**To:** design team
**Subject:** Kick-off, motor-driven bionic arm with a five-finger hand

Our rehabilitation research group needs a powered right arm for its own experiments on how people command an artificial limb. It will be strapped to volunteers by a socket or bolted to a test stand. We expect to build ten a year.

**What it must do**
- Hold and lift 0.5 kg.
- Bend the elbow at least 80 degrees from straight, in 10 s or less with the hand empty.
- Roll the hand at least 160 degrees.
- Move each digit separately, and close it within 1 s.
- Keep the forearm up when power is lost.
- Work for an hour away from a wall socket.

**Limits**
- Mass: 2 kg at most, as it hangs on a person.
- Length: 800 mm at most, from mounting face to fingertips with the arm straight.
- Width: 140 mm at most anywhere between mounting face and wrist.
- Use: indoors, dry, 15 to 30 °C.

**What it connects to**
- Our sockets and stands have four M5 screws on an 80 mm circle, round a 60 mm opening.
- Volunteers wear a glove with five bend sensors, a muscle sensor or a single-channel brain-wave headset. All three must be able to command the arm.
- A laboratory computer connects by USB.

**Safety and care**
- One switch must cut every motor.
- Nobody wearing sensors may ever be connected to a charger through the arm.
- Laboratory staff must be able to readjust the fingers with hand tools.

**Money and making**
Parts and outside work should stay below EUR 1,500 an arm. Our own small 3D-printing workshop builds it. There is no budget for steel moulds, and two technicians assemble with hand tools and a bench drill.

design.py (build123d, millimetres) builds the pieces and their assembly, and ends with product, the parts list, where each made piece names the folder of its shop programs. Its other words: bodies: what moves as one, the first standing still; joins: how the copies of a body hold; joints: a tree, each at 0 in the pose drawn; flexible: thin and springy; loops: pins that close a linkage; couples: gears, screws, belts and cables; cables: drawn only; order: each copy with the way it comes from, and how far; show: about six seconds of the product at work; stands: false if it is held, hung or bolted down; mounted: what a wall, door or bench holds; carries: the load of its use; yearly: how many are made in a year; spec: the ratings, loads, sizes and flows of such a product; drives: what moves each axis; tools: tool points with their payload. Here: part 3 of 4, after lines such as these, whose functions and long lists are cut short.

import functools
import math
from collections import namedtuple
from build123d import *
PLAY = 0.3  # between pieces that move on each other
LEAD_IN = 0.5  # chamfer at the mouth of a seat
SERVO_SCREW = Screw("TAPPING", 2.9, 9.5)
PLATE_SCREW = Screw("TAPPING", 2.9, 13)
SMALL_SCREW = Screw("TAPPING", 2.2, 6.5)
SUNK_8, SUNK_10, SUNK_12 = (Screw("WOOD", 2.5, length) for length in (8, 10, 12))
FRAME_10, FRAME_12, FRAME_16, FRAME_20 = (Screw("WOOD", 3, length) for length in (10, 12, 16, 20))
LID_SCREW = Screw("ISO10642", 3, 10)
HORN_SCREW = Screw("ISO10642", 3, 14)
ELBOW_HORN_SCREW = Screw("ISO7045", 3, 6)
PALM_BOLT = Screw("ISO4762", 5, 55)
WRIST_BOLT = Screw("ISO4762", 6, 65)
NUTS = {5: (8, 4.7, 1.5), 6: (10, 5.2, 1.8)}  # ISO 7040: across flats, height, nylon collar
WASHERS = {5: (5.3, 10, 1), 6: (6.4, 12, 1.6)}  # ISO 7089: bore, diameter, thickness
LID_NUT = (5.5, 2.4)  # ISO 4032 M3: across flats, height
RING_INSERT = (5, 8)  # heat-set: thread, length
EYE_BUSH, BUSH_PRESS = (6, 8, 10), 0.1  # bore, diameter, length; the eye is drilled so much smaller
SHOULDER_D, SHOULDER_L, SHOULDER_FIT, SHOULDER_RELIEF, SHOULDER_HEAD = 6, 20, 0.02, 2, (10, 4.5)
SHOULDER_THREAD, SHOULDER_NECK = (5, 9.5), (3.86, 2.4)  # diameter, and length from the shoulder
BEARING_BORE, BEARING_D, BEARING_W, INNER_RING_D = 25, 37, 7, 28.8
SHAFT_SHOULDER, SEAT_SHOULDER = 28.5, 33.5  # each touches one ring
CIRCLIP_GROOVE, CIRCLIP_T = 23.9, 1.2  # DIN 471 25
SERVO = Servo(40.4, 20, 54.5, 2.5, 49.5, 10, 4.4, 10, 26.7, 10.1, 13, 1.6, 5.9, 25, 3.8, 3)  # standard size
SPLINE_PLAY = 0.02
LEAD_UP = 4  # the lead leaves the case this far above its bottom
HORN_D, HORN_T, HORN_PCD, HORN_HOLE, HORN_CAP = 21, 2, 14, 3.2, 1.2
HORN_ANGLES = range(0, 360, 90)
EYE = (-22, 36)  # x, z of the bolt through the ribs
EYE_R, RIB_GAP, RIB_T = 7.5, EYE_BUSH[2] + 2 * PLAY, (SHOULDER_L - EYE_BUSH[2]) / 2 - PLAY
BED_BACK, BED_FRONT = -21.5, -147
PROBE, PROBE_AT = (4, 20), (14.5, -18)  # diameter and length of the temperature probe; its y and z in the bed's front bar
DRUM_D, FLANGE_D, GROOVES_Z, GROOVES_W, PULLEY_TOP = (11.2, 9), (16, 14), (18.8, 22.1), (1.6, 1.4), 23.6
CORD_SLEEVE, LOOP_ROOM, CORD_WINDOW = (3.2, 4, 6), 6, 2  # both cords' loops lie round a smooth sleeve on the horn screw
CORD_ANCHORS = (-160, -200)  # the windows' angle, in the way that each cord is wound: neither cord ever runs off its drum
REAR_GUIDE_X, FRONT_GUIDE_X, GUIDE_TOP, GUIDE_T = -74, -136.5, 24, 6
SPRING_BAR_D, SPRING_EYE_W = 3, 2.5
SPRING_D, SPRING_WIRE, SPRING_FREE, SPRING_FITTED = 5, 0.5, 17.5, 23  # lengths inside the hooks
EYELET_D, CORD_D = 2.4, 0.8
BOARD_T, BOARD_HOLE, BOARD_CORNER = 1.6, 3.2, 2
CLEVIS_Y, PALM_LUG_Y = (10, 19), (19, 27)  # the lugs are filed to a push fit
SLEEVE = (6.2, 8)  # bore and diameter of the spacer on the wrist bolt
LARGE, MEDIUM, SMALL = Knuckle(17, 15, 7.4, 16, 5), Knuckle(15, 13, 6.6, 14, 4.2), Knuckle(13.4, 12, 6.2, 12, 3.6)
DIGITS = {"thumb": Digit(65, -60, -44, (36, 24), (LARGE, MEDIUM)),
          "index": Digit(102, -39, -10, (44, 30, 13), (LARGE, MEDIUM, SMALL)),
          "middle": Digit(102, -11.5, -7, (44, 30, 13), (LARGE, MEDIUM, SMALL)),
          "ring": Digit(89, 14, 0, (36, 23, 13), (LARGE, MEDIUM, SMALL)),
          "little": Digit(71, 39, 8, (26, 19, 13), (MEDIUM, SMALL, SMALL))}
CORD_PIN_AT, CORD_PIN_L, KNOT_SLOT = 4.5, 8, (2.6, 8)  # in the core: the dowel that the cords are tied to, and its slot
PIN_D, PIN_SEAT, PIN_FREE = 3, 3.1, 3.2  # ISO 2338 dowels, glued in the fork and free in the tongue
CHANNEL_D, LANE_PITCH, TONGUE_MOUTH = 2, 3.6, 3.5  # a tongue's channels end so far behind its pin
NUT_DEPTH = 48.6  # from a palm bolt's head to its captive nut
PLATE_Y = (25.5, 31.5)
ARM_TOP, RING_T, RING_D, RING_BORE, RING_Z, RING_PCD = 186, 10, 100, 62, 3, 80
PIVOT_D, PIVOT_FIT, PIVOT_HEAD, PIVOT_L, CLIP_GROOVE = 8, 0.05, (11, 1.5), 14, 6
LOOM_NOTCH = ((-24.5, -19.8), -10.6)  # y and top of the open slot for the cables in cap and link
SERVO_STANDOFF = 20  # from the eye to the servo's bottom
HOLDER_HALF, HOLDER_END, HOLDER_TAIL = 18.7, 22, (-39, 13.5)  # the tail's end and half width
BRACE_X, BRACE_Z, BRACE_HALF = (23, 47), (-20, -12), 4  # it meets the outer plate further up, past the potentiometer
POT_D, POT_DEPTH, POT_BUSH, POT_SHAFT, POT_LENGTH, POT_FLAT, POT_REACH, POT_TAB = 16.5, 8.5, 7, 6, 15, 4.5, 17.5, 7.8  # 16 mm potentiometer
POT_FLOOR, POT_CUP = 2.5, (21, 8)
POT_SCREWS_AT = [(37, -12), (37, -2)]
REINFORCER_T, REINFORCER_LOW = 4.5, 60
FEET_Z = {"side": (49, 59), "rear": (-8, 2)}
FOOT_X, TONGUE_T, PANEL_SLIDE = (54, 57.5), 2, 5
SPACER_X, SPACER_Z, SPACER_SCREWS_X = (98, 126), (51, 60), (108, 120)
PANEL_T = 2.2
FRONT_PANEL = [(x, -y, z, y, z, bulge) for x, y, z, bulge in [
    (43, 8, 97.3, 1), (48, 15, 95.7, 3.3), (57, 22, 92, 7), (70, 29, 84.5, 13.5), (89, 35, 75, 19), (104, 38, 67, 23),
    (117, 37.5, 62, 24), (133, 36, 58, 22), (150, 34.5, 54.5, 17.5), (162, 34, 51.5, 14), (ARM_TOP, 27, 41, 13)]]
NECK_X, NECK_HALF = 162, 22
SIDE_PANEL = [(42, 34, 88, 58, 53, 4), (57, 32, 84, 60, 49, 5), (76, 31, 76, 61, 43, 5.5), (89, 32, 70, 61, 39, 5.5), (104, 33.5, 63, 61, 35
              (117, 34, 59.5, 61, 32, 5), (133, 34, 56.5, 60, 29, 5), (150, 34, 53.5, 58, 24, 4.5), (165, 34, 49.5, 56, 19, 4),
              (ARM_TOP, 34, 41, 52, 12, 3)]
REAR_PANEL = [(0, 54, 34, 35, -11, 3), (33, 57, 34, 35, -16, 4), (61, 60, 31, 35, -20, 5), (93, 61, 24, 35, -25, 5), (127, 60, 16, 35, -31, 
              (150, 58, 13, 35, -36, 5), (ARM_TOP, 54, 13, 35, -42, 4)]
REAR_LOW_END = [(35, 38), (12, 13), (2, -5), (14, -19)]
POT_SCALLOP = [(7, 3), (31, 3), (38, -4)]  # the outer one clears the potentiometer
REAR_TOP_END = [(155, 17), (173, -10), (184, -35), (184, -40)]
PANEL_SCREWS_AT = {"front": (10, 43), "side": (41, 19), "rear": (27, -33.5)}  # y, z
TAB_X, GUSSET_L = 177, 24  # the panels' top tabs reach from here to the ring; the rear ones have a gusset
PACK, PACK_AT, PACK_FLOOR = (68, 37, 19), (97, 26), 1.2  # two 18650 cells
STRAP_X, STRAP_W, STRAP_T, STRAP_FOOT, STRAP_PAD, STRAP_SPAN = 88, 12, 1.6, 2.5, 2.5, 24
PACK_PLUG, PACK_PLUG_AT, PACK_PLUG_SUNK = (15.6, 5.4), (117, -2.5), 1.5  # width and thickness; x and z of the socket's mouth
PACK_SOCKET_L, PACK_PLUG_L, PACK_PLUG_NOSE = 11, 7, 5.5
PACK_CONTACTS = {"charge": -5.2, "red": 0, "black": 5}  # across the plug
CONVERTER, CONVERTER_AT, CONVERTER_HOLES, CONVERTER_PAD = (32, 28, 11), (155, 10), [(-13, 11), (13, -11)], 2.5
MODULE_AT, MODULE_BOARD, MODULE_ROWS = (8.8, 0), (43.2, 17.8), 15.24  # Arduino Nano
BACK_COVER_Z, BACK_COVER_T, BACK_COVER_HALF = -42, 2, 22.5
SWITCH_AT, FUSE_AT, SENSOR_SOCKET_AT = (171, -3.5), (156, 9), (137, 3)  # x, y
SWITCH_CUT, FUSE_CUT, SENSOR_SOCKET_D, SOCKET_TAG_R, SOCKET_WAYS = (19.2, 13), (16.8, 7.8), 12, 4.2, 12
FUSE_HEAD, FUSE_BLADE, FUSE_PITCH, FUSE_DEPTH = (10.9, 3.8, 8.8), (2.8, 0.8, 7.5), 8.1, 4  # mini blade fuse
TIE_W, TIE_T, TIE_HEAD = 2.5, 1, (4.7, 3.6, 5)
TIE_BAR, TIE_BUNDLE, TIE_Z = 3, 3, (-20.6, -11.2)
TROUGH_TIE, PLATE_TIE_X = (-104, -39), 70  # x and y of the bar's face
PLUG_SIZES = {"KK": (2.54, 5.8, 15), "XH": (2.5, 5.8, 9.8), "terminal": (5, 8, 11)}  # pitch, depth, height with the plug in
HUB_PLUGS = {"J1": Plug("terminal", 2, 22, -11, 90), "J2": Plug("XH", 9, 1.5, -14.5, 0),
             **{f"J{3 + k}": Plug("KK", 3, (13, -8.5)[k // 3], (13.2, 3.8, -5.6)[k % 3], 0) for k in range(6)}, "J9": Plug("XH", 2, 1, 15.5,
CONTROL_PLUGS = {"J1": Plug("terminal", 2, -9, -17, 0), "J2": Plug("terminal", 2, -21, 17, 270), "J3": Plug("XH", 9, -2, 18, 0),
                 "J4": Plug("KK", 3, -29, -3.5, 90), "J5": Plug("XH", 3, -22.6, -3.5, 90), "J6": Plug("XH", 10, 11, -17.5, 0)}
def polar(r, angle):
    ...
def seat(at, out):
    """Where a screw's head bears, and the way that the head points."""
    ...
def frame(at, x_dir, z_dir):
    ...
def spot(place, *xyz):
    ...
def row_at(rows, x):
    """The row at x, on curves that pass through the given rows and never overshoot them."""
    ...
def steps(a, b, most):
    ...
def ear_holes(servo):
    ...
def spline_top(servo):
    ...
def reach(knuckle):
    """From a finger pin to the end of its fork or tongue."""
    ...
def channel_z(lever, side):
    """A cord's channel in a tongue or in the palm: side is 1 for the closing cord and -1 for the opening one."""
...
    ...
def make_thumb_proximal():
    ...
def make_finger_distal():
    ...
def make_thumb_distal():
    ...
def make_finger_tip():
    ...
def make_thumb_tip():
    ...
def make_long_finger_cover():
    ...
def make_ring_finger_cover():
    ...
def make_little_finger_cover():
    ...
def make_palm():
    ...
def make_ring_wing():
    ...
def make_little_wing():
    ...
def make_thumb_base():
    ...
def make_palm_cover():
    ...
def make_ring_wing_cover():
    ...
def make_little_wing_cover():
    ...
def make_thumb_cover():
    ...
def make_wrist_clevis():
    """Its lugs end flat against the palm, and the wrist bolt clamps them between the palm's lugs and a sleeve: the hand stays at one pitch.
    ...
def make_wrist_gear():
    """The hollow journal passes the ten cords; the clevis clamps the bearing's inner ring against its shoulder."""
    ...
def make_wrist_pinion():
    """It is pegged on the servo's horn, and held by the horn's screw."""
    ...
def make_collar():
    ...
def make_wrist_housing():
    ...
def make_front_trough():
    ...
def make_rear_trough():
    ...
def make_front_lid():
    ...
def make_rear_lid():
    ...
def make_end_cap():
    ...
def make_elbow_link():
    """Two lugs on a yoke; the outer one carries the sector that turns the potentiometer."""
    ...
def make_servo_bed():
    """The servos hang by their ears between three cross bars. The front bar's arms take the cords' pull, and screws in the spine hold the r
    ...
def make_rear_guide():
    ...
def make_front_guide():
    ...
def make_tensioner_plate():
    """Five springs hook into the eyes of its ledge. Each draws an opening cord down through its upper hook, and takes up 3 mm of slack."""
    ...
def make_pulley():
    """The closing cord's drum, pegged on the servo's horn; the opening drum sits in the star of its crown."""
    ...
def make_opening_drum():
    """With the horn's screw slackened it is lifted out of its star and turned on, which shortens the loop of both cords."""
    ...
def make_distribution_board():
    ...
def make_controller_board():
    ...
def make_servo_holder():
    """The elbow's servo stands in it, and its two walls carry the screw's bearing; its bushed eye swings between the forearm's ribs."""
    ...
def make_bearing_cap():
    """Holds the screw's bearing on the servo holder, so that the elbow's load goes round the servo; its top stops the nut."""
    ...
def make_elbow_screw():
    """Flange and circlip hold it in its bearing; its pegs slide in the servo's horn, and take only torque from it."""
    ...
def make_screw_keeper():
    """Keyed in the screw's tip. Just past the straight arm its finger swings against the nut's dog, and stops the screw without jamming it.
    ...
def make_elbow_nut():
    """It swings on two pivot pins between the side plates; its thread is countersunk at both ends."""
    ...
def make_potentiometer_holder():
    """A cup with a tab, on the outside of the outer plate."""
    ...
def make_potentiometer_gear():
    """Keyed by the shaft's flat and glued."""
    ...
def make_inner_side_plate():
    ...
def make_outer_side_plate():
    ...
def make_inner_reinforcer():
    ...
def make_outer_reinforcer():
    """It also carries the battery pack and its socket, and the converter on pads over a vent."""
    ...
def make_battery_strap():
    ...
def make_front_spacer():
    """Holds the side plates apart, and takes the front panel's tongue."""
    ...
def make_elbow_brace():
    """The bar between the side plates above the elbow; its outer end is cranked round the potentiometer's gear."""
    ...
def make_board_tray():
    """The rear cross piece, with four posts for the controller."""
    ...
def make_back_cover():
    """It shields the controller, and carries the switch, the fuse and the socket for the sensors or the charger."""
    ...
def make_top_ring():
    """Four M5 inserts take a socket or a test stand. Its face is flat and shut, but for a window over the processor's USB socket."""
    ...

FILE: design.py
# ================================================================ Upper arm panels

def on_panel(rows, x, along, depth=0.0):
    """A point of a panel's section: along runs from 0 at one edge to 1 at the other, depth counts in from the outside."""
    _, y0, z0, y1, z1, bulge = row_at(rows, x)
    a, b = Vector(x, y0, z0), Vector(x, y1, z1)
    way, half = (b - a).normalized(), (b - a).length / 2
    out, r = X.cross(way), (half ** 2 + bulge ** 2) / (2 * bulge)
    c, s = polar(r - depth, (2 * along - 1) * math.degrees(math.asin(half / r)))
    return (a + b) / 2 + out * (bulge - r + c) + way * s


def panel_shell(rows):
    sections = []
    for x in steps(rows[0][0], rows[-1][0], 6):
        first, last = (on_panel(rows, x, along, PANEL_T / 2) for along in (0, 1))
        edge = 0.4 * PANEL_T / (last - first).length  # both long edges are round
        outer, inner = ([on_panel(rows, x, edge + (1 - 2 * edge) * k / 6, depth) for k in range(7)] for depth in (0, PANEL_T))
        sections.append(Wire([Edge.make_spline(outer, parameters=list(range(7))),
                              Edge.make_spline([outer[-1], last, inner[-1]], parameters=[0, 1, 2]),
                              Edge.make_spline(inner[::-1], parameters=list(range(7))),
                              Edge.make_spline([inner[0], first, outer[0]], parameters=[0, 1, 2])]))
    return Solid.make_loft(sections)


def rib_section(rows, x, along, corners):
    return Wire.make_polygon([*[on_panel(rows, x, f, PANEL_T / 2) for f in steps(*along, 0.06)], *[Vector(x, y, z) for y, z in corners]])


def panel_rib(rows, span, along, corners):
    """A rib from the middle of the panel's wall to corners (y, z) on the frame."""
    return Solid.make_loft([rib_section(rows, x, along, corners) for x in span], ruled=True)


def panel_foot(rows, along, name):
    """A rib that stands on the side plate, with a tongue that slides up under the reinforcer."""
    y, (low, high) = PLATE_Y[1], FEET_Z[name]
    add(panel_rib(rows, FOOT_X, along, [(y, low), (y, high)]))
    block((FOOT_X[1], REINFORCER_LOW + PANEL_SLIDE - 0.5), (y, y + TONGUE_T), (low, high))


def make_front_panel():
    y, z = PANEL_SCREWS_AT["front"]
    foot, level = (SPACER_X[0] - 6, SPACER_X[0] - 2.5), sum(SPACER_Z) / 2 - TONGUE_T / 2
    with BuildPart() as panel:
        add(panel_shell(FRONT_PANEL))
        for side in SIDES:
            prism("Z", [(NECK_X - 1, side * 40), (NECK_X + 1, side * NECK_HALF), (FAR[1], side * NECK_HALF), (FAR[1], side * 40)], FAR, CUT, r=3)
        add(panel_rib(FRONT_PANEL, (TAB_X, ARM_TOP), (0.25, 0.75), [(y + 4, z - 4), (-y - 4, z - 4)]))
        add(panel_rib(FRONT_PANEL, foot, (0.35, 0.65), [(7, level), (-7, level)]))
        block((foot[1], SPACER_X[0] + PANEL_SLIDE - 0.5), both(7), (level, level + TONGUE_T))
        pilot_holes(list(PANEL_SEATS["front"].values()), FRAME_16)
    return panel.part


def make_outer_side_panel():
    y, z = PANEL_SCREWS_AT["side"]
    with BuildPart() as panel:
        add(panel_shell(SIDE_PANEL))
        add(panel_rib(SIDE_PANEL, (TAB_X, ARM_TOP), (0.5, 0.9), [(y - 3, z - 4.5), (y - 4.5, z + 3)]))
        panel_foot(SIDE_PANEL, (0.65, 0.9), "side")
        pilot_holes([PANEL_SEATS["side"][1]], FRAME_16)
    return panel.part


def make_inner_side_panel():
    with BuildPart() as panel:
        add(make_outer_side_panel())
        mirror(about=Plane.XZ, mode=Mode.REPLACE)
    return panel.part


def rear_panel(low_end):
    y, z = PANEL_SCREWS_AT["rear"]
    with BuildPart() as panel:
        add(panel_shell(REAR_PANEL))
        prism("Y", [(low_end[0][0], 60), *low_end, (low_end[-1][0], REAR_TOP_END[-1][1]), *REAR_TOP_END[::-1], (REAR_TOP_END[0][0], 60)], FAR, KEEP,
              r=2)
        along, root_x = (0.85, 0.95), TAB_X - GUSSET_L
        inside = [tuple(on_panel(REAR_PANEL, root_x, f, PANEL_T + 0.5))[1:] for f in along[::-1]]
        add(Solid.make_loft([rib_section(REAR_PANEL, root_x, along, inside),
                             *[rib_section(REAR_PANEL, x, along, [(y, z - 4), (y, z + 4)]) for x in (TAB_X, TAB_X + 4)]],
                            ruled=True))
        rod((TAB_X, y, z), (ARM_TOP, y, z), 7.6)
        panel_foot(REAR_PANEL, (0.55, 0.75), "rear")
        pilot_holes([PANEL_SEATS["rear"][1]], FRAME_16)
    return panel.part


def make_outer_rear_panel():
    with BuildPart() as panel:
        add(rear_panel(REAR_LOW_END[:2] + POT_SCALLOP))
        block((0, POT_SCREWS_AT[0][0] + 5 + PANEL_SLIDE), (0, PLATE_Y[1] + 3), FAR, CUT)
    return panel.part


def make_inner_rear_panel():
    with BuildPart() as panel:
        add(rear_panel(REAR_LOW_END))
        mirror(about=Plane.XZ, mode=Mode.REPLACE)
    return panel.part


# ================================================================ Bought parts

@functools.cache
def make_screw(screw):
    kind, d, length = screw
    r, head = d / 2, head_d(screw) / 2
    point = {"WOOD": 1.2 * d, "TAPPING": 0.8 * d}.get(kind)
    shank = [(0, -length), (0.1 * d, -length), (r, point - length)] if point else [(0, -length), (0.8 * r, -length), (r, 0.12 * d - length)]
    top = 0 if sunk(screw) else d if kind == "ISO4762" else 0.8 * d
    with BuildPart() as part:
        if sunk(screw):
            turned([*shank, (r, r - head), (head, 0), (0, 0)])
        else:
            turned([*shank, (r, 0), (head, 0), (head, top * (0.9 if kind == "ISO4762" else 0.5)), (head * (0.9 if kind == "ISO4762" else 0.62), top),
                    (0, top)])
        with BuildSketch(Plane.XY.offset(top)):
            if kind in ("ISO4762", "ISO10642"):
                RegularPolygon((d - 1) / 2, 6, major_radius=False)
            else:
                Rectangle(d * 0.9, d * 0.22)
                Rectangle(d * 0.22, d * 0.9)
        extrude(amount=-d * (0.55 if kind == "ISO4762" else 0.3), mode=CUT)
    return part.part


@functools.cache
def make_nut(d, flats, height, collar=0.0):
    with BuildPart() as nut:
        with BuildSketch():
            RegularPolygon(flats / 2, 6, major_radius=False, rotation=30)
        extrude(amount=height)
        if collar:
            Cylinder(flats / 2 - 0.3, height + collar, align=UP)
        Cylinder(d / 2, height + collar, align=UP, mode=CUT)
    return nut.part


def make_washer(bore_d, d, thick):
    with BuildPart() as washer:
        turned([(bore_d / 2, 0), (d / 2, 0), (d / 2, thick), (bore_d / 2, thick)])
    return washer.part


def make_eye_bolt():
    """A shoulder screw ISO 7379. The shoulder's end lies on z = 0, where washer and nut seat: the ribs are held, and not squeezed."""
    r, (head, head_t), (d, tip), (neck, neck_l) = (SHOULDER_D - SHOULDER_FIT) / 2, SHOULDER_HEAD, SHOULDER_THREAD, SHOULDER_NECK
    top, relief = SHOULDER_L + head_t, SHOULDER_L - SHOULDER_RELIEF
    with BuildPart() as bolt:
        turned([(0, top), (head / 2 - 0.4, top), (head / 2, top - 0.4), (head / 2, SHOULDER_L), (r - 0.2, SHOULDER_L), (r - 0.2, relief), (r, relief),
                (r, 0.2), (r - 0.2, 0), (neck / 2, 0), (neck / 2, -neck_l), (d / 2, -neck_l), (d / 2, 0.5 - tip), (d / 2 - 0.5, -tip), (0, -tip)])
        with BuildSketch(Plane.XY.offset(top)):
            RegularPolygon(SHOULDER_D / 4, 6, major_radius=False)
        extrude(amount=-2.4, mode=CUT)
    return bolt.part


def make_pivot_pin():
    """A grooved clevis pin; the groove takes an E-clip DIN 6799 6."""
    r, (head, head_t), groove = (PIVOT_D - PIVOT_FIT) / 2, PIVOT_HEAD, CLIP_GROOVE / 2
    with BuildPart() as pin:
        turned([(0, head_t), (head / 2 - 0.3, head_t), (head / 2, head_t - 0.3), (head / 2, 0), (r, 0), (r, -CLIP_DEPTH), (groove, -CLIP_DEPTH),
                (groove, -CLIP_DEPTH - 0.8), (r, -CLIP_DEPTH - 0.8), (r, -PIVOT_L + 0.5), (r - 0.5, -PIVOT_L), (0, -PIVOT_L)])
    return pin.part


def make_e_clip():
    """DIN 6799 6, open toward +x."""
    with BuildPart() as clip:
        with BuildSketch():
            Circle(6)
            Circle(CLIP_GROOVE / 2, mode=CUT)
            Polygon((0, 2.6), (3, 2.6), (7, 4.5), (7, -4.5), (3, -2.6), (0, -2.6), align=None, mode=CUT)
        extrude(amount=0.7)
    return clip.part


def make_circlip():
    """DIN 471 25, open toward -y."""
    r = CIRCLIP_GROOVE / 2
    with BuildPart() as clip:
        with BuildSketch():
            with Locations((0, 0.6)):
                Circle(r + 2.4)
            Rectangle(12.2, 2 * r, align=(Align.CENTER, Align.MAX))
            Circle(r + 4.4, mode=KEEP)
            Circle(r, mode=CUT)
            Rectangle(4.2, 2 * r, align=(Align.CENTER, Align.MAX), mode=CUT)
            with Locations((-4.1, -13.75), (4.1, -13.75)):
                Circle(1, mode=CUT)
        extrude(amount=CIRCLIP_T)
    return clip.part


def make_inner_ring():
    return make_washer(BEARING_BORE, INNER_RING_D, BEARING_W)


def make_outer_ring():
    """With the balls and both seals."""
    seal, land, r = INNER_RING_D / 2 + 0.05, SEAT_SHOULDER / 2, BEARING_D / 2
    with BuildPart() as ring:
        turned([(seal, 0.3), (land, 0.3), (land, 0), (r, 0), (r, BEARING_W), (land, BEARING_W), (land, BEARING_W - 0.3), (seal, BEARING_W - 0.3)])
    return ring.part


def make_cord_spring():
    """An extension spring with crossed hooks, as fitted, with its bar at the origin; the coils are a tube."""
    low, r = -SPRING_BAR_D / 2, SPRING_D / 2
    coils = (low + 4, low + SPRING_FITTED - 4)
    with BuildPart() as spring:
        turned([(r - SPRING_WIRE, coils[0]), (r, coils[0]), (r, coils[1]), (r - SPRING_WIRE, coils[1])])
        for plane, z in ((Plane.XZ, low + 3), (Plane.YZ, low + SPRING_FITTED - 3)):
            with BuildSketch(plane):
                with Locations((0, z)):
                    SlotOverall(6 + 2 * SPRING_WIRE, SPRING_D - 0.1, rotation=90)
                    SlotOverall(6, SPRING_D - 2 * SPRING_WIRE - 0.1, rotation=90, mode=CUT)
            extrude(amount=SPRING_WIRE / 2, both=True)
    return spring.part


def make_insert(d, length):
    with BuildPart() as insert:
        turned([(d / 2, 0), (d / 2 + 0.5, 0), (d / 2 + 0.5, -length), (d / 2, -length)])
    return insert.part


def make_dowel(length):
    with BuildPart() as dowel:
        Cylinder(PIN_D / 2, length, align=UP)
        chamfer(dowel.edges().filter_by(GeomType.CIRCLE), 0.3)
    return dowel.part


def make_cable_tie():
    """Drawn tight round a bar and the cables on it."""
    width, height, length = TIE_HEAD
    half = (TIE_Z[1] - TIE_Z[0]) / 2
    with BuildPart() as tie:
        prism("X", [(y, z * (half + TIE_T)) for y, z in ((-TIE_BAR - TIE_T, -1), (TIE_BUNDLE + TIE_T, -1), (TIE_BUNDLE + TIE_T, 1),
                (-TIE_BAR - TIE_T, 1))], both(TIE_W / 2), r=TIE_T)
        block(FAR, (-TIE_BAR, TIE_BUNDLE), both(half), CUT)
        block(both(width / 2), (PLAY, PLAY + length), (half, half + height))
    return tie.part


def make_servo_case(s):
    middle = s.axis - s.length / 2
    with BuildPart() as case:
        with Locations((middle, 0, -s.down)):
            Box(s.length, s.width, s.up + s.down, align=UP)
        fillet(case.edges().filter_by(Axis.Z), s.width * 0.05)
        with BuildSketch():
            with Locations((middle, 0)):
                RectangleRounded(s.ears, s.width, s.width * 0.08)
        extrude(amount=s.ear_t)
        with Locations(*ear_holes(s)):
            Cylinder(s.hole / 2, s.ear_t, align=DOWN, mode=CUT)
        with Locations((0, 0, s.up)):
            Cylinder(s.boss / 2, s.boss_h, align=UP)
        with Locations((-s.boss * 0.62, 0, s.up)):
            Cylinder(s.boss * 0.38, s.boss_h, align=UP)
        with Locations((0, 0, s.up + s.boss_h)):
            Cylinder(s.spline / 2 + 0.05, 2, align=DOWN, mode=CUT)
    return case.part


def make_servo_output(s):
    low = s.up + s.boss_h
    with BuildPart() as output:
        rod((0, 0, low - 1.95), (0, 0, low), s.spline)
        prism("Z", spline_outline(s), (low, spline_top(s)))
        rod((0, 0, low - 1.5), (0, 0, spline_top(s)), s.screw, CUT)
    return output.part


def make_horn(s):
    """A disc horn for a servo's spline."""
    low = s.up + s.boss_h + 0.5
    with BuildPart() as horn:
        rod((0, 0, low), (0, 0, HORN_TOP), s.spline + 2.4)
        rod((0, 0, HORN_TOP - HORN_T), (0, 0, HORN_TOP), HORN_D)
        prism("Z", spline_outline(s, SPLINE_PLAY), (low, spline_top(s)), CUT)
        rod((0, 0, low), (0, 0, HORN_TOP), s.screw + 0.2, CUT)
        with Locations(*[polar(HORN_PCD / 2, angle) for angle in HORN_ANGLES]):
            Cylinder(HORN_HOLE / 2, HORN_TOP, align=UP, mode=CUT)
    return horn.part


def make_potentiometer():
    """Body, shaft and nut. It seats on z = 0, and its lugs point to -y."""
    with BuildPart() as body:
        Cylinder(POT_D / 2, POT_DEPTH, align=DOWN)
        block(both(7), (5 - POT_REACH, 0), (-3.3, -1.9))
        for x in (-5, 0, 5):
            block((x - 1.1, x + 1.1), (-POT_REACH, 0), (-3.8, -3.3))
        Cylinder(POT_BUSH / 2, POT_BUSH, align=UP)
        block((POT_TAB - 0.45, POT_TAB + 0.45), both(1.2), (-0.5, 1.5))
        rod((0, 0, -1.5), (0, 0, POT_BUSH), POT_SHAFT + 0.12, CUT)
    with BuildPart() as shaft:
        rod((0, 0, -1.4), (0, 0, POT_LENGTH), POT_SHAFT)
        block(FAR, (POT_FLAT - POT_SHAFT / 2, POT_SHAFT), (POT_BUSH + 1.5, POT_LENGTH), CUT)
    return body.part, shaft.part, make_nut(POT_BUSH, 10, 2)


def make_pack():
    length, width, height = PACK
    with BuildPart() as pack:
        with BuildSketch(Plane.YZ):
            with Locations((0, height / 2)):
                SlotOverall(width, height)
        extrude(amount=length / 2, both=True)
    return pack.part


def pack_plug_nose(grow=0.0, mode=Mode.ADD):
    """Two of its corners are cut off, so that it goes in one way only."""
    x, y = (size / 2 - 0.7 + grow for size in PACK_PLUG)
    prism("Z", [(-x, -y), (x - 1.2, -y), (x, 1.2 - y), (x, y - 1.2), (x - 1.2, y), (-x, y)], (0, PACK_PLUG_NOSE), mode)


def make_pack_socket():
    """Its mouth lies on z = 0; the pins are not drawn."""
    with BuildPart() as socket:
        Box(*PACK_PLUG, PACK_SOCKET_L, align=UP)
        pack_plug_nose(-0.02, CUT)
    return socket.part


def make_pack_plug():
    """The pack's live contacts lie sunk in it."""
    with BuildPart() as plug:
        Box(*PACK_PLUG, PACK_PLUG_L, align=DOWN)
        pack_plug_nose()
    return plug.part


def make_probe():
    with BuildPart() as probe:
        Cylinder(PROBE[0] / 2, PROBE[1], align=UP)
        chamfer(probe.edges().sort_by(Axis.Z)[0], LEAD_IN)
    return probe.part


def make_converter():
    length, width, height = CONVERTER
    with BuildPart() as converter:
        Box(length, width, BOARD_T, align=UP)
        Box(length - 12, width, height, align=UP)
        Box(length, width - 12, height, align=UP)
        with Locations((0, 0, height)), GridLocations(0, 3, 1, 5):
            Box(length, 1.4, 2, align=DOWN, mode=CUT)
        with Locations(*CONVERTER_HOLES):
            Cylinder(1.25, BOARD_T, align=UP, mode=CUT)
    return converter.part


def make_processor_module():
    """It is soldered in by two rows of pins; its USB socket faces the top ring's bore."""
    length, width = MODULE_BOARD
    with BuildPart() as module:
        with GridLocations(0, MODULE_ROWS, 1, 2):
            Box(38.1, 2.5, 2.5, align=UP)
        block(both(length / 2), both(width / 2), (2.5, 2.5 + BOARD_T))
        block((length / 2 - 7.5, length / 2 + 1.7), both(3.85), (2.5 + BOARD_T, 8.1))
        block((length / 2 - 4, length / 2 + 1.7), both(3.4), (4.6, 7.6), CUT)
        with Locations(Pos(-6, 0, 2.5 + BOARD_T) * Rot(0, 0, 45)):
            Box(7, 7, 1, align=UP)
    return module.part


@functools.cache
def make_connector(kind, ways):
    """A screw terminal whose wires enter from -y, or a keyed header with its plug in; the pins lie along x."""
    pitch, depth, height = PLUG_SIZES[kind]
    length = pitch * (ways + (kind == "XH"))
    with BuildPart() as part:
        Box(length, depth, height, align=UP)
        if kind == "terminal":
            with Locations((0, 0, height)), GridLocations(pitch, 0, ways, 1):
                Cylinder(1.8, 2, align=DOWN, mode=CUT)
            for x in both(pitch / 2):
                block((x - 1.5, x + 1.5), (-depth / 2, -depth / 2 + 2), (3, 6), CUT)
        else:
            block(FAR, (depth / 2 - 1, depth), (height * 0.7, height), CUT)  # the header's key ends here
            with Locations((0, 0, height)), GridLocations(pitch, 0, ways, 1):
                Box(1.6, 2, 1.5, align=DOWN, mode=CUT)
    return part.part


def snap_in_body(cut, rim, tabs):
    """Its rim lies on z = 0; behind the panel are two barbs and the solder tags."""
    length, width = cut
    Box(*rim, 2, align=UP)
    Box(length - 0.3, width - 0.3, 12.5, align=DOWN)
    for side in SIDES:
        prism("Y", [(side * (length / 2 - 0.2), -BACK_COVER_T), (side * (length / 2 + 0.55), -BACK_COVER_T - 0.1), (side * (length / 2 - 0.2), -8)],
              both(2.8))
    for x in tabs:
        block((x - 0.4, x + 0.4), both(2.4), (-17.5, -12.5))


def make_switch():
    with BuildPart() as switch:
        snap_in_body(SWITCH_CUT, (21, 15), (0, 7))
        prism("Y", [(-8, 2), (8, 2), (8, 5), (0, 2.8), (-8, 2.4)], both(5))
    return switch.part


def make_fuse():
    with BuildPart() as fuse:
        with Locations((0, 0, -FUSE_DEPTH)):
            Box(*FUSE_HEAD, align=UP)
            with GridLocations(FUSE_PITCH, 0, 2, 1):
                Box(*FUSE_BLADE, align=DOWN)
    return fuse.part


def make_fuse_holder():
    with BuildPart() as holder:
        snap_in_body(FUSE_CUT, (19, 10), both(FUSE_PITCH / 2))
        with Locations((0, 0, -FUSE_DEPTH)):
            Box(FUSE_HEAD[0] + PLAY, FUSE_HEAD[1] + PLAY, FUSE_HEAD[2], align=UP, mode=CUT)
            with GridLocations(FUSE_PITCH, 0, 2, 1):
                Box(FUSE_BLADE[0], FUSE_BLADE[1] - 0.04, FUSE_BLADE[2] + 0.5, align=DOWN, mode=CUT)
    return holder.part


def make_sensor_socket():
    """A round push-pull socket, with its flange on z = 0."""
    r = SENSOR_SOCKET_D / 2
    with BuildPart() as socket:
        turned([(0, -10), (r - 0.5, -10), (r - 0.5, -7), (r, -7), (r, 0), (r + 2, 0), (r + 2, 1.5), (4.8, 1.5), (4.8, -5), (4.2, -5), (4.2, 1),
                (0, 1)])
        with Locations((0, 0, 1)), GridLocations(1.8, 1.8, 4, 3):
            Cylinder(0.4, 5, align=DOWN, mode=CUT)
        with Locations((0, 0, -10)), PolarLocations(SOCKET_TAG_R, SOCKET_WAYS):
            Cylinder(0.6, 3, align=DOWN)
    return socket.part


# ================================================================ Where the copies stand

def placed(parent, *groups):
    return [parent * place for group in groups for place in group]


def plug_places(board, plugs, kind, ways):
    return [board * Pos(p.x, p.y, BOARD_T) * Rot(0, 0, p.turn) for p in plugs.values() if (p.kind, p.ways) == (kind, ways)]


def plugs(kind, ways):
    return plug_places(FORE * HUB, HUB_PLUGS, kind, ways) + plug_places(UPPER * CONTROL, CONTROL_PLUGS, kind, ways)


FINGERS = list(DIGITS)[1:]
ALONG_X, ALONG_Y = Rot(0, 90, 0), Rot(-90, 0, 0)  # lay a piece's z axis along x or y
PULLEYS = {name: FORE * Pos(place.position) * Rot(0, 0, CLOSING_SIDES[name] * CORD_ANCHORS[0]) for name, place in SERVOS.items()}
KNUCKLE_SIZES = {"Large": LARGE, "Medium": MEDIUM, "Small": SMALL}
PIN_PLACES = {size: [(name, k) for name, digit in DIGITS.items() for k, knuckle in enumerate(digit.knuckles) if knuckle == size]
              for size in KNUCKLE_SIZES.values()}
PALM_AXES = [HAND * WING, HAND * THUMB_AXIS]
RIB_OUTSIDE = RIB_GAP / 2 + RIB_T
WRIST_WASHERS = [HAND * seat((0, side * PALM_LUG_Y[1], 0), Y * side) for side in SIDES]
WRIST_NUT, WRIST_HEAD = (place * Pos(0, 0, WASHERS[WRIST_BOLT.d][2]) for place in WRIST_WASHERS)
EYE_HEAD, EYE_WASHER = (FORE * seat((EYE[0], side * RIB_OUTSIDE, EYE[1]), Y * side) for side in SIDES)
EYE_NUT = EYE_WASHER * Pos(0, 0, WASHERS[SHOULDER_THREAD[0]][2])
CORD_PINS = [HAND * PINS[name][-1] * Pos(CORD_PIN_AT, -CORD_PIN_L / 2) * ALONG_Y for name in DIGITS]
ELBOW_PIVOTS, NUT_PIVOTS = ([UPPER * PIVOTS[side][k] for side in SIDES] for k in (0, 1))
CLIPS = [UPPER * frame((0, side * (PLATE_Y[1] - PIVOT_HEAD[1] - CLIP_DEPTH - 0.05), 0), Z, -Y * side) for side in SIDES]

FIXINGS = {
    "Cover screw": (SUNK_10, placed(HAND, *COVER_SEATS.values())),
    "Palm bolt": (PALM_BOLT, [axis * seat((0, 0, 0), -X) for axis in PALM_AXES]),
    "Wrist bolt": (WRIST_BOLT, [WRIST_HEAD]),
    "Clevis screw": (SUNK_12, placed(WRIST, CLEVIS_SEATS)),
    "Collar screw": (SUNK_8, placed(FORE, COLLAR_SEATS)),
    "Pinion screw": (HORN_SCREW, [FORE * WRIST_SERVO * HORN_SEAT]),
    "Wrist servo screw": (SERVO_SCREW, placed(FORE * WRIST_SERVO, ear_holes(SERVO))),
    "Finger servo screw": (SERVO_SCREW, [FORE * place * hole for place in SERVOS.values() for hole in ear_holes(SERVO)]),
    "Horn screw": (HORN_SCREW, [place * HORN_SEAT for place in PULLEYS.values()]),
    "Guide screw": (PLATE_SCREW, placed(FORE, [REAR_GUIDE_SEAT], GUIDE_SEATS)),
    "Bed screw": (PLATE_SCREW, placed(FORE, BED_SEATS)),
    "Board screw": (SERVO_SCREW, placed(FORE, HUB_SEATS)),
    "Lid screw": (LID_SCREW, placed(FORE, LID_SEATS)),
    "Cap screw": (FRAME_12, placed(FORE, CAP_SEATS)),
    "Link screw": (FRAME_20, placed(FORE, LINK_SEATS)),
    "Elbow servo screw": (SERVO_SCREW, placed(ACTUATOR * HOLDER_SERVO, ear_holes(SERVO))),
    "Elbow horn screw": (ELBOW_HORN_SCREW, [ELBOW_OUTPUT * Pos(0, 0, HORN_TOP)]),
    "Bearing cap screw": (FRAME_20, placed(ACTUATOR, BEARING_SEATS)),
    "Keeper screw": (FRAME_16, [SCREW_PLACE * KEEPER_SEAT]),
    "Potentiometer screw": (SUNK_8, placed(UPPER, POT_SEATS)),
    "Frame screw": (FRAME_16, placed(UPPER, *FRAME_SEATS.values())),
    "Reinforcer screw": (FRAME_10, placed(UPPER, *REINFORCER_SEATS.values())),
    "Ring screw": (FRAME_10, placed(UPPER, *RING_SEATS.values())),
    "Panel screw": (FRAME_16, placed(UPPER, *[pair.values() for pair in PANEL_SEATS.values()])),
    "Strap screw": (SERVO_SCREW, placed(UPPER, STRAP_SEATS)),
    "Converter screw": (SMALL_SCREW, placed(UPPER, CONVERTER_SEATS)),
    "Controller screw": (SERVO_SCREW, placed(UPPER, CONTROL_SEATS)),
    "Back cover screw": (FRAME_16, placed(UPPER, BACK_COVER_SEATS))}


def screws(name):
    screw, places = FIXINGS[name]
    return [place * make_screw(screw) for place in places]


def pins(size):
    pin = make_dowel(size.pin)
    return [HAND * PINS[name][k] * Pos(0, -size.pin / 2) * ALONG_Y * pin for name, k in PIN_PLACES[size]]


if __name__ == "__main__":
    long_proximal, long_middle, long_cover = make_long_proximal(), make_long_middle(), make_long_finger_cover()
    distal, tip, pulley, opening_drum = make_finger_distal(), make_finger_tip(), make_pulley(), make_opening_drum()
    cord_sleeve, cord_pin = make_washer(*CORD_SLEEVE), make_dowel(CORD_PIN_L)
    pivot_pin, e_clip, cable_tie = make_pivot_pin(), make_e_clip(), make_cable_tie()
    ring_insert, lid_nut, cord_spring = make_insert(*RING_INSERT), make_nut(LID_SCREW.d, *LID_NUT), make_cord_spring()
    inner_ring, outer_ring = make_inner_ring(), make_outer_ring()
    servo_case, servo_output, horn = make_servo_case(SERVO), make_servo_output(SERVO), make_horn(SERVO)
    pot_body, pot_shaft, pot_nut = make_potentiometer()
    assembly = Compound(children=[
        UPPER * make_top_ring(),  # Top ring-1
        UPPER * make_inner_side_plate(),  # Inner side plate-1
        UPPER * make_outer_side_plate(),  # Outer side plate-1
        UPPER * make_inner_reinforcer(),  # Inner reinforcer-1
        UPPER * make_outer_reinforcer(),  # Outer reinforcer-1
        UPPER * make_front_spacer(),  # Front spacer-1
        UPPER * make_elbow_brace(),  # Elbow brace-1
        UPPER * make_board_tray(),  # Board tray-1
        UPPER * make_back_cover(),  # Back cover-1
        UPPER * make_front_panel(),  # Front panel-1
        UPPER * make_inner_side_panel(),  # Inner side panel-1
        UPPER * make_outer_side_panel(),  # Outer side panel-1
        UPPER * make_inner_rear_panel(),  # Inner rear panel-1
        UPPER * make_outer_rear_panel(),  # Outer rear panel-1
        *[UPPER * place * ring_insert for place in INSERT_SEATS],  # Insert
        UPPER * PACK_PLACE * make_pack(),  # Battery pack-1
        UPPER * PACK_SOCKET * make_pack_socket(),  # Pack socket-1
        UPPER * PACK_SOCKET * make_pack_plug(),  # Pack plug-1
        UPPER * make_battery_strap(),  # Battery strap-1
        UPPER * CONVERTER_PLACE * make_converter(),  # Converter-1
        UPPER * CONTROL * make_controller_board(),  # Controller board-1
        UPPER * CONTROL * Pos(*MODULE_AT, BOARD_T) * make_processor_module(),  # Processor module-1
        UPPER * SWITCH * make_switch(),  # Switch-1
        UPPER * FUSE * make_fuse_holder(),  # Fuse holder-1
        UPPER * FUSE * make_fuse(),  # Fuse-1
        UPPER * SENSOR_SOCKET * make_sensor_socket(),  # Sensor socket-1
        UPPER * SENSOR_SOCKET * Pos(0, 0, -BACK_COVER_T - 2) * make_nut(SENSOR_SOCKET_D, 15, 2),  # Sensor socket nut-1
        *[place * make_connector("terminal", 2) for place in plugs("terminal", 2)],  # Screw terminal
        *[place * make_connector("KK", 3) for place in plugs("KK", 3)],  # Servo plug
        *[place * make_connector("XH", 9) for place in plugs("XH", 9)],  # Signal plug
        *[place * make_connector("XH", 3) for place in plugs("XH", 3)],  # Potentiometer plug
        *[place * make_connector("XH", 10) for place in plugs("XH", 10)],  # Sensor plug
        *[place * make_connector("XH", 2) for place in plugs("XH", 2)],  # Probe plug
        UPPER * make_potentiometer_holder(),  # Potentiometer holder-1
        UPPER * POT * pot_body,  # Potentiometer-1
        UPPER * POT * pot_shaft,  # Potentiometer shaft-1
        UPPER * POT * Pos(0, 0, POT_FLOOR) * pot_nut,  # Potentiometer nut-1
        UPPER * POT * make_potentiometer_gear(),  # Potentiometer gear-1
        *[place * pivot_pin for place in ELBOW_PIVOTS + NUT_PIVOTS],  # Pivot pin
        *[place * e_clip for place in CLIPS],  # E-clip
        *[place * cable_tie for place in [FORE * TROUGH_TIE_PLACE, *placed(UPPER, PLATE_TIES.values())]],  # Cable tie
        ACTUATOR * make_servo_holder(),  # Servo holder-1
        ACTUATOR * HOLDER_SERVO * servo_case,  # Elbow servo-1
        ELBOW_OUTPUT * servo_output,  # Elbow servo output-1
        ELBOW_OUTPUT * horn,  # Elbow horn-1
        SCREW_PLACE * make_elbow_screw(),  # Elbow screw-1
        *[place * inner_ring for place in (ELBOW_BEARING, FORE * WRIST_BEARING)],  # Bearing inner ring
        *[place * outer_ring for place in (ELBOW_BEARING, FORE * WRIST_BEARING)],  # Bearing outer ring
        ELBOW_BEARING * Pos(0, 0, BEARING_W) * make_circlip(),  # Circlip-1
        ACTUATOR * make_bearing_cap(),  # Bearing cap-1
        SCREW_PLACE * make_screw_keeper(),  # Screw keeper-1
        NUT_PLACE * make_elbow_nut(),  # Elbow nut-1
        ACTUATOR * Pos(0, -EYE_BUSH[2] / 2) * ALONG_Y * make_washer(*EYE_BUSH),  # Eye bush-1
        EYE_HEAD * Pos(0, 0, -SHOULDER_L) * make_eye_bolt(),  # Eye bolt-1
        EYE_WASHER * make_washer(*WASHERS[SHOULDER_THREAD[0]]),  # Eye washer-1
        EYE_NUT * make_nut(SHOULDER_THREAD[0], *NUTS[SHOULDER_THREAD[0]]),  # Eye nut-1
        FORE * make_elbow_link(),  # Elbow link-1
        FORE * make_end_cap(),  # End cap-1
        *[FORE * place * lid_nut for place in LID_NUT_SEATS],  # Lid nut
        FORE * make_rear_trough(),  # Rear trough-1
        FORE * make_front_trough(),  # Front trough-1
        FORE * make_rear_lid(),  # Rear lid-1
        FORE * make_front_lid(),  # Front lid-1
        FORE * make_servo_bed(),  # Servo bed-1
        FORE * PROBE_PLACE * make_probe(),  # Temperature probe-1
        FORE * make_rear_guide(),  # Rear guide-1
        FORE * make_front_guide(),  # Front guide-1
        FORE * make_tensioner_plate(),  # Tensioner plate-1
        *[FORE * place * cord_spring for place in SPRINGS.values()],  # Cord spring
        FORE * HUB * make_distribution_board(),  # Distribution board-1
        *[place * servo_case for place in placed(FORE, SERVOS.values())],  # Servo
        *[place * servo_output for place in PULLEYS.values()],  # Servo output
        FORE * WRIST_SERVO * servo_case,  # Wrist servo-1
        FORE * WRIST_SERVO * servo_output,  # Wrist servo output-1
        *[place * horn for place in [*PULLEYS.values(), FORE * WRIST_SERVO]],  # Horn
        *[place * pulley for place in PULLEYS.values()],  # Pulley
        *[place * opening_drum for place in PULLEYS.values()],  # Opening drum
        *[place * Pos(0, 0, HORN_TOP) * cord_sleeve for place in PULLEYS.values()],  # Cord sleeve
        FORE * make_wrist_housing(),  # Wrist housing-1
        FORE * make_collar(),  # Collar-1
        FORE * WRIST_SERVO * make_wrist_pinion(),  # Wrist pinion-1
        FORE * WRIST_GEAR * make_wrist_gear(),  # Wrist gear-1
        WRIST * make_wrist_clevis(),  # Wrist clevis-1
        HAND * Pos(0, -CLEVIS_Y[0]) * ALONG_Y * make_washer(*SLEEVE, 2 * CLEVIS_Y[0]),  # Wrist sleeve-1
        WRIST_NUT * make_nut(WRIST_BOLT.d, *NUTS[WRIST_BOLT.d]),  # Wrist nut-1
        *[place * make_washer(*WASHERS[WRIST_BOLT.d]) for place in WRIST_WASHERS],  # Wrist washer
        HAND * make_palm(),  # Palm-1
        HAND * make_ring_wing(),  # Ring wing-1
        HAND * make_little_wing(),  # Little wing-1
        HAND * make_thumb_base(),  # Thumb base-1
        *[axis * frame((NUT_DEPTH, 0, 0), Y, X) * make_nut(PALM_BOLT.d, *NUTS[PALM_BOLT.d]) for axis in PALM_AXES],  # Palm nut
        HAND * make_palm_cover(),  # Palm cover-1
        HAND * make_ring_wing_cover(),  # Ring wing cover-1
        HAND * make_little_wing_cover(),  # Little wing cover-1
        HAND * make_thumb_cover(),  # Thumb cover-1
        HAND * PINS["thumb"][0] * make_thumb_proximal(),  # Thumb proximal-1
        HAND * PINS["thumb"][1] * make_thumb_distal(),  # Thumb distal-1
        HAND * PINS["thumb"][2] * ALONG_X * make_thumb_tip(),  # Thumb tip-1
        *[HAND * PINS[name][0] * long_proximal for name in FINGERS[:2]],  # Long proximal
        *[HAND * PINS[name][1] * long_middle for name in FINGERS[:2]],  # Long middle
        *[HAND * PINS[name][0] * long_cover for name in FINGERS[:2]],  # Long finger cover
        HAND * PINS["ring"][0] * make_ring_proximal(),  # Ring proximal-1
        HAND * PINS["ring"][1] * make_ring_middle(),  # Ring middle-1
        HAND * PINS["ring"][0] * make_ring_finger_cover(),  # Ring finger cover-1
        HAND * PINS["little"][0] * make_little_proximal(),  # Little proximal-1
        HAND * PINS["little"][1] * make_little_middle(),  # Little middle-1
        HAND * PINS["little"][0] * make_little_finger_cover(),  # Little finger cover-1
        *[HAND * PINS[name][2] * distal for name in FINGERS],  # Finger distal
        *[HAND * PINS[name][3] * ALONG_X * tip for name in FINGERS],  # Finger tip
        *pins(LARGE),  # Large pin
        *pins(MEDIUM),  # Medium pin
        *pins(SMALL),  # Small pin
        *[place * cord_pin for place in CORD_PINS],  # Cord pin
        *screws("Cover screw"),  # Cover screw
        *screws("Palm bolt"),  # Palm bolt
        *screws("Wrist bolt"),  # Wrist bolt
        *screws("Clevis screw"),  # Clevis screw
        *screws("Collar screw"),  # Collar screw
        *screws("Pinion screw"),  # Pinion screw
        *screws("Wrist servo screw"),  # Wrist servo screw
        *screws("Finger servo screw"),  # Finger servo screw
        *screws("Horn screw"),  # Horn screw
        *screws("Guide screw"),  # Guide screw
        *screws("Bed screw"),  # Bed screw
        *screws("Board screw"),  # Board screw
        *screws("Lid screw"),  # Lid screw
        *screws("Cap screw"),  # Cap screw
        *screws("Link screw"),  # Link screw
        *screws("Elbow servo screw"),  # Elbow servo screw
        *screws("Elbow horn screw"),  # Elbow horn screw
        *screws("Bearing cap screw"),  # Bearing cap screw
        *screws("Keeper screw"),  # Keeper screw
        *screws("Potentiometer screw"),  # Potentiometer screw
        *screws("Frame screw"),  # Frame screw
        *screws("Reinforcer screw"),  # Reinforcer screw
        *screws("Ring screw"),  # Ring screw
        *screws("Panel screw"),  # Panel screw
        *screws("Strap screw"),  # Strap screw
        *screws("Converter screw"),  # Converter screw
        *screws("Controller screw"),  # Controller screw
        *screws("Back cover screw"),  # Back cover screw
    ])


# ================================================================ Cords and cables

def xyz(vector):
    return [round(value, 3) + 0.0 for value in vector]


def on(body, place, *points):
    return [(body, spot(place, *point)) for point in points]


def cable(d, finish, corners, cores=1):
    """Straight runs between corners, which are rounded to a little over three diameters."""
    ways = [b - a for (_, a), (_, b) in zip(corners, corners[1:])]
    through = [(*corners[0], ways[0])]
    for (body, at), before, after in zip(corners[1:], ways, ways[1:]):
        cut = 3.3 * d * math.tan(math.radians(before.get_angle(after)) / 2)
        if cut < 0.3 * d:
            through.append((body, at, before + after))
        else:
            through += [(body, at - before.normalized() * cut, before), (body, at + after.normalized() * cut, after)]
    through.append((*corners[-1], ways[-1]))
    return {"d": d, "cores": cores, "finish": finish, "through": [[body, xyz(at), xyz(way.normalized())] for body, at, way in through]}


def cord(name, k):
    """From the drum's window to the dowel in the tip: k is 0 for the closing cord and 1 for the opening one."""
    digit, lane, up = DIGITS[name], LANES[name], (1, -1)[k]
    side, r, axis = CLOSING_SIDES[name] * up, CORD_R[k] + 0.1, FORE * Pos(SERVOS[name].position)
    guides = [(x, *eyelets[name][k]) for x, eyelets in ((REAR_GUIDE_X, REAR_EYELETS), (FRONT_GUIDE_X, FRONT_EYELETS)) if name in eyelets]
    first = spot(FORE, *guides[0]) - axis.position
    leaves = side * math.degrees(math.atan2(first.Y, first.X)) % 360 - math.degrees(math.acos(r / math.hypot(first.X, first.Y)))
    turns = steps(CORD_ANCHORS[k], leaves, 30)
    wrap = [(*polar(r / math.cos(math.radians(b - a) / 2), side * (a + b) / 2), GROOVES_Z[k]) for a, b in zip(turns, turns[1:])]
    way = on(f"{name} pulley", PULLEYS[name], (r, 0, GROOVES_Z[k])) + on("forearm", axis, *wrap)
    way += on("forearm", FORE, *[(x + i * 2, y, z) for x, y, z in guides for i in (1, -1)])
    way += on("forearm", FORE * SPRINGS[name], (0, 0, SPRING_FITTED - SPRING_BAR_D / 2 - CORD_D / 2 - 0.1)) * k
    way += on("forearm", FORE, WRIST_ENTRY[name][k])
    way += on("hand", WRIST, (DISC_FACE, lane * 0.4, up * 3), (0, lane * 0.75, up * (SLEEVE[1] / 2 + CORD_D)))
    level = lambda *points: [(x, y, up * z) for x, y, z in points]
    sunk = lambda *points: [(x, y, channel_z(z, up) + (CHANNEL_D / 4, 0)[k]) for x, y, z in points]  # the closing cord runs just under the lips
    way += on("hand", HAND, *sunk(*PALM_WAYS[name])) + on(CARRIERS[name], HAND, *sunk(*WING_WAYS.get(name, [])))
    ends = [(length - reach(knuckle) - PLAY, 0, knuckle.lever) for length, knuckle in zip(digit.lengths, digit.knuckles[1:])]
    ends += [(digit.lengths[-1] + CORD_PIN_AT, 0, (PIN_D + CORD_D) / 2)]
    for body, pin, knuckle, end in zip(SEGMENTS[name], PINS[name], digit.knuckles, ends):
        start = level if body == SEGMENTS[name][0] else sunk
        way += on(body, HAND * pin, *start((reach(knuckle) + PLAY, 0, knuckle.lever)), *level(end))
    return cable(CORD_D, "white nylon", way)


def plug_top(board, plug, out=0.0, along=0.0):
    """Where a lead leaves its plug, or a wire its terminal; or a point so far out from there."""
    _, depth, height = PLUG_SIZES[plug.kind]
    local = (along, 2 - depth / 2 - out, 4.5) if plug.kind == "terminal" else (along, 0, height + out)
    return tuple(spot(board * Pos(plug.x, plug.y, BOARD_T) * Rot(0, 0, plug.turn), *local))


def servo_lead(name, plug, y=0, z=0):
    """It doubles back beside the servo bed at y and z, and arches into its plug on the distribution board."""
    place, plug = {**SERVOS, "wrist": WRIST_SERVO}[name], HUB_PLUGS[plug]
    start, turn = (spot(place, SERVO.axis + out, 0, LEAD_UP - SERVO.down) for out in (0, 5))
    arch = plug_top(HUB, plug, 5)
    if name == "middle":  # under the trough's cross bar
        run = [(BED_FRONT - 11, 0, start.Z), (BED_FRONT - 29, -3.5, arch[2])]
    elif name == "wrist":
        run = [tuple(turn), (turn.X + 10, turn.Y, turn.Z), (turn.X + 14, arch[1], arch[2])]
    else:
        run = [tuple(turn), (turn.X, math.copysign(abs(turn.Y) + 12.5, y), turn.Z), (turn.X - 25, y, z), (BED_FRONT - 3, y, z),
               (arch[0], y * 0.8, arch[2])]
    return cable(LEAD_D, "orange plastic", on("forearm", FORE, tuple(start), *run, arch, plug_top(HUB, plug)), 3)


def probe_lead():
    plug, start = HUB_PLUGS["J9"], spot(PROBE_PLACE, 0, 0, PROBE[1])
    arch = plug_top(HUB, plug, 7)
    return cable(LEAD_D, "black plastic", on("forearm", FORE, tuple(start), tuple(start - X * 18), (start.X - 28, 19, arch[2]),
                                             (arch[0] + 8, 19, arch[2]), arch, plug_top(HUB, plug)), plug.ways)


def through_tie(side, z):
    return [(PLATE_TIE_X + x, side * (PLATE_Y[0] - TIE_BUNDLE / 2), z) for x in both(5)]


def across_elbow(z, beside):
    """From the trough's tie through the end cap's slot, and behind elbow axis and brace; the bow before the next tie gives what full bend takes."""
    y, lane, behind = TROUGH_TIE[1] + TIE_BUNDLE / 2, sum(LOOM_NOTCH[0]) / 2, BRACE_Z[0] - 2.6
    return (on("forearm", FORE, (FRONT_GUIDE_X, y, z), (REAR_GUIDE_X, y, z), (-33, -29.5, z), (-20, lane, z), (2, lane, z))
            + on("upper arm", UPPER, (12, lane + beside, behind), (31, lane + beside, behind), (47, lane, z + LOOM_BOW), *through_tie(-1, z),
                 (90, lane, z)))


def power_wire(side, finish):
    hub, control, z = HUB_PLUGS["J1"], CONTROL_PLUGS["J2"], -18 + side * 1.4
    out = plug_top(HUB, hub, 10 + side * 1.1, side * 2.5)
    return cable(WIRE_D, finish, on("forearm", FORE, plug_top(HUB, hub, 0, side * 2.5), out, (out[0], -36, z)) + across_elbow(z, 4.2 + side * 1.1)
                 + on("upper arm", UPPER, plug_top(CONTROL, control, 14, side * 2.5), plug_top(CONTROL, control, 0, side * 2.5)))


def signal_cable():
    hub, control = HUB_PLUGS["J2"], CONTROL_PLUGS["J3"]
    x, _, z = plug_top(HUB, hub, 10.5)
    forearm = on("forearm", FORE, plug_top(HUB, hub), plug_top(HUB, hub, 10.5), (x + 6, -29, z), (x + 24, -34, SIGNAL_Z))
    upper = on("upper arm", UPPER, (104, -LANE_Y, -20), (118, -19, LEAD_LEVEL), plug_top(CONTROL, control, 10.9), plug_top(CONTROL, control))
    return cable(SIGNAL_D, "grey plastic", forearm + across_elbow(SIGNAL_Z, 0) + upper, hub.ways)


def to_controller(plug, z):
    """Through the tie on the outer plate, and over the controller into a plug."""
    x, across, _ = plug_top(CONTROL, CONTROL_PLUGS[plug])
    return on("upper arm", UPPER, *through_tie(1, z), (96, LANE_Y, z), (x - 14, 16, LEAD_LEVEL), (x, across, LEAD_LEVEL),
              plug_top(CONTROL, CONTROL_PLUGS[plug]))


def elbow_lead():
    """Out of the holder's front, round its flank, and in a slack bow to the lane."""
    z, front = SERVO_STANDOFF + LEAD_UP, HOLDER_END + 4
    holder = on("elbow servo", ACTUATOR, (SERVO.axis, 0, z), (front, 0, z), (front, -LANE_Y, z), (0, -LANE_Y, z + 10))
    return cable(BIG_LEAD_D, "orange plastic", holder + on("upper arm", UPPER, (42, LANE_Y, -6), (56, LANE_Y, -6)) + to_controller("J4", -13.8), 3)


def potentiometer_lead():
    """From the lugs over the outer plate's front edge."""
    lugs = tuple(spot(POT, -5, 1 - POT_REACH, -3.8))
    over = on("upper arm", UPPER, lugs, (34, 39, 14.5), (36, LANE_Y, 14.5), (36, LANE_Y, -9.3), (54, LANE_Y, -9.3))
    return cable(LEAD_D, "grey plastic", over + to_controller("J5", -18.4), 3)


def socket_tag(k):
    """The side of one of the sensor socket's tags, counted from the one toward the top ring."""
    x, y = polar(SOCKET_TAG_R + 0.5, 360 * k / SOCKET_WAYS)
    return SENSOR_SOCKET_AT[0] + x, SENSOR_SOCKET_AT[1] + y, TAG_LEVEL

def sensor_ribbon():
    """Its fold lets the back cover be swung aside."""
    plug, (x, y, z) = CONTROL_PLUGS["J6"], socket_tag(0)
    way = [plug_top(CONTROL, plug), plug_top(CONTROL, plug, 3.4), (x + 4, 17.5, -24.8), (x + 4, -12, -24.8), (x + 18, -12, -24.8), (x + 18, -12, -36),
           (x + 7, -12, -36), (x + 7, y, z), (x, y, z)]
    return cable(RIBBON_D, "grey plastic", on("upper arm", UPPER, *way), plug.ways)


def upper_wire(d, finish, *corners, cores=1):
    return cable(d, finish, on("upper arm", UPPER, *corners), cores)


def pack_contact(name, along):
    """In line with a contact of the pack's plug, so far from the socket's mouth."""
    return tuple(spot(PACK_SOCKET, PACK_CONTACTS[name], 0, along))


def pack_lead(name, d, finish, x, z, cores=1):
    """From the pack's rear flank, past the strap's foot, into its plug."""
    y = PLATE_Y[1] + PACK_FLOOR + PACK[2] / 2
    return upper_wire(d, finish, (x, y, PACK_AT[1] - PACK[1] / 2), (x, y - 3, z), (STRAP_X + 8, y - 3, z), pack_contact(name, -PACK_PLUG_L - 4),
                      pack_contact(name, -PACK_PLUG_L), cores=cores)


LEAD_D, BIG_LEAD_D, WIRE_D, SIGNAL_D, RIBBON_D = 1.3, 1.7, 2, 3, 1  # of the flat leads and the ribbon, the thickness
LEAD_LEVEL, SWITCH_LEVEL, TAG_LEVEL = -32.3, -27, -30.5  # z of the leads behind the controller
LANE_Y, LOOM_BOW, SIGNAL_Z = 22, 12, -12.8  # between the servo holder and each side plate
FOLD_X = 117  # the back cover's leads double back here: the cover can be lifted 50 mm and laid aside
CONVERTER_SIDE = [CONVERTER_AT[1] + side * CONVERTER[1] / 2 for side in SIDES]
CARRIERS = {"thumb": "thumb base", "index": "hand", "middle": "hand", "ring": "ring wing", "little": "little wing"}
SEGMENTS = {name: [f"{name} {part}" for part in (("proximal", "distal") if name == "thumb" else ("proximal", "middle", "distal"))] for name in DIGITS}
POLES = dict(zip(SIDES, ("red", "black")))
CABLES = [
    *[cord(name, k) for name in DIGITS for k in (0, 1)],
    servo_lead("thumb", "J3", 34, -25),
    servo_lead("middle", "J4"),
    servo_lead("little", "J5", -34, -25),
    servo_lead("index", "J6", 34, -21),
    servo_lead("wrist", "J7"),
    servo_lead("ring", "J8", -33.5, -21.5),
    *[power_wire(side, f"{colour} rubber") for side, colour in POLES.items()],
    signal_cable(),
    elbow_lead(),
    potentiometer_lead(),
    probe_lead(),
    pack_lead("black", WIRE_D, "black rubber", 72, -3.8),
    pack_lead("red", WIRE_D, "red rubber", 68.5, -6.4),
    pack_lead("charge", LEAD_D, "grey plastic", 65, -9, 2),
    # Pack's socket to fuse, fuse to switch, switch to converter, and the return to the socket
    upper_wire(WIRE_D, "red rubber", pack_contact("red", PACK_SOCKET_L), pack_contact("red", 20), (138, 39, -18), (139, 23.5, -26),
               (FOLD_X, 23.5, -26), (FOLD_X, 10, -26), (142, 10, -26),
               (FUSE_AT[0] - 2.4, FUSE_AT[1] + FUSE_PITCH / 2, SWITCH_LEVEL)),
    upper_wire(WIRE_D, "red rubber", (FUSE_AT[0] + 2.4, FUSE_AT[1] - FUSE_PITCH / 2, SWITCH_LEVEL),
               (SWITCH_AT[0] - 2.4, SWITCH_AT[1] + 7, SWITCH_LEVEL)),
    upper_wire(WIRE_D, "red rubber", (SWITCH_AT[0] + 2.4, SWITCH_AT[1], SWITCH_LEVEL), (181, SWITCH_AT[1], SWITCH_LEVEL), (181, 8, SWITCH_LEVEL),
               (166, 22, SWITCH_LEVEL), (143, 23, SWITCH_LEVEL), (143, 37, -22), (163, 41, -22), (163, 41, CONVERTER_SIDE[0])),
    upper_wire(WIRE_D, "black rubber", pack_contact("black", PACK_SOCKET_L), pack_contact("black", 18), (134.5, 43, 32), (148, 43, 32),
               (148, 43, CONVERTER_SIDE[1])),
    # Converter to controller
    *[upper_wire(WIRE_D, f"{colour} rubber", (150 + side * 3, 42, CONVERTER_SIDE[0]), (150 + side * 3, 42, -16.1),
                 *[plug_top(CONTROL, CONTROL_PLUGS["J1"], out, side * 2.5) for out in (6, 0)]) for side, colour in POLES.items()],
    # The charging pair, from the pack's socket to two contacts of the sensor socket
    upper_wire(LEAD_D, "grey plastic", pack_contact("charge", PACK_SOCKET_L), pack_contact("charge", 17), (135.6, 37, -17), (135.6, 22.5, -23),
               (FOLD_X - 7, 23.8, -23), (FOLD_X - 7, 14.8, -23), (FOLD_X + 4, 15, -23), (socket_tag(3)[0], 15, TAG_LEVEL), socket_tag(3), cores=2),
    sensor_ribbon()]


# ================================================================ The product

BLACK, RED, DARK, WHITE, SOFT = "black plastic", "#d8281a plastic", "#303030 plastic", "white plastic", "black rubber"
SHELL_PAINT, PANEL_PAINT = "#808080 paint", "#666666 paint"
MADE = {
    BLACK: ["Palm", "Ring wing", "Little wing", "Thumb base", "Thumb proximal", "Thumb distal", "Long proximal", "Long middle",
            "Ring proximal", "Ring middle",
            "Little proximal", "Little middle", "Finger distal", "Long finger cover", "Ring finger cover", "Little finger cover",
            "Collar", "End cap", "Top ring", "Inner reinforcer", "Outer reinforcer", "Front spacer", "Board tray", "Back cover", "Battery strap",
            "Potentiometer holder", "Elbow nut", "Elbow brace"],
    RED: ["Palm cover", "Ring wing cover", "Little wing cover", "Thumb cover", "Wrist clevis", "Wrist gear", "Wrist pinion", "Elbow link",
          "Inner side plate", "Outer side plate",
          "Potentiometer gear", "Pulley", "Opening drum"],
    SOFT: ["Finger tip", "Thumb tip"],
    DARK: ["Servo holder", "Bearing cap", "Elbow screw", "Screw keeper"],
    WHITE: ["Servo bed", "Rear guide", "Front guide", "Tensioner plate"],
    SHELL_PAINT: ["Wrist housing", "Front trough", "Rear trough", "Front lid", "Rear lid"],
    PANEL_PAINT: ["Front panel", "Inner side panel", "Outer side panel", "Inner rear panel", "Outer rear panel"]}
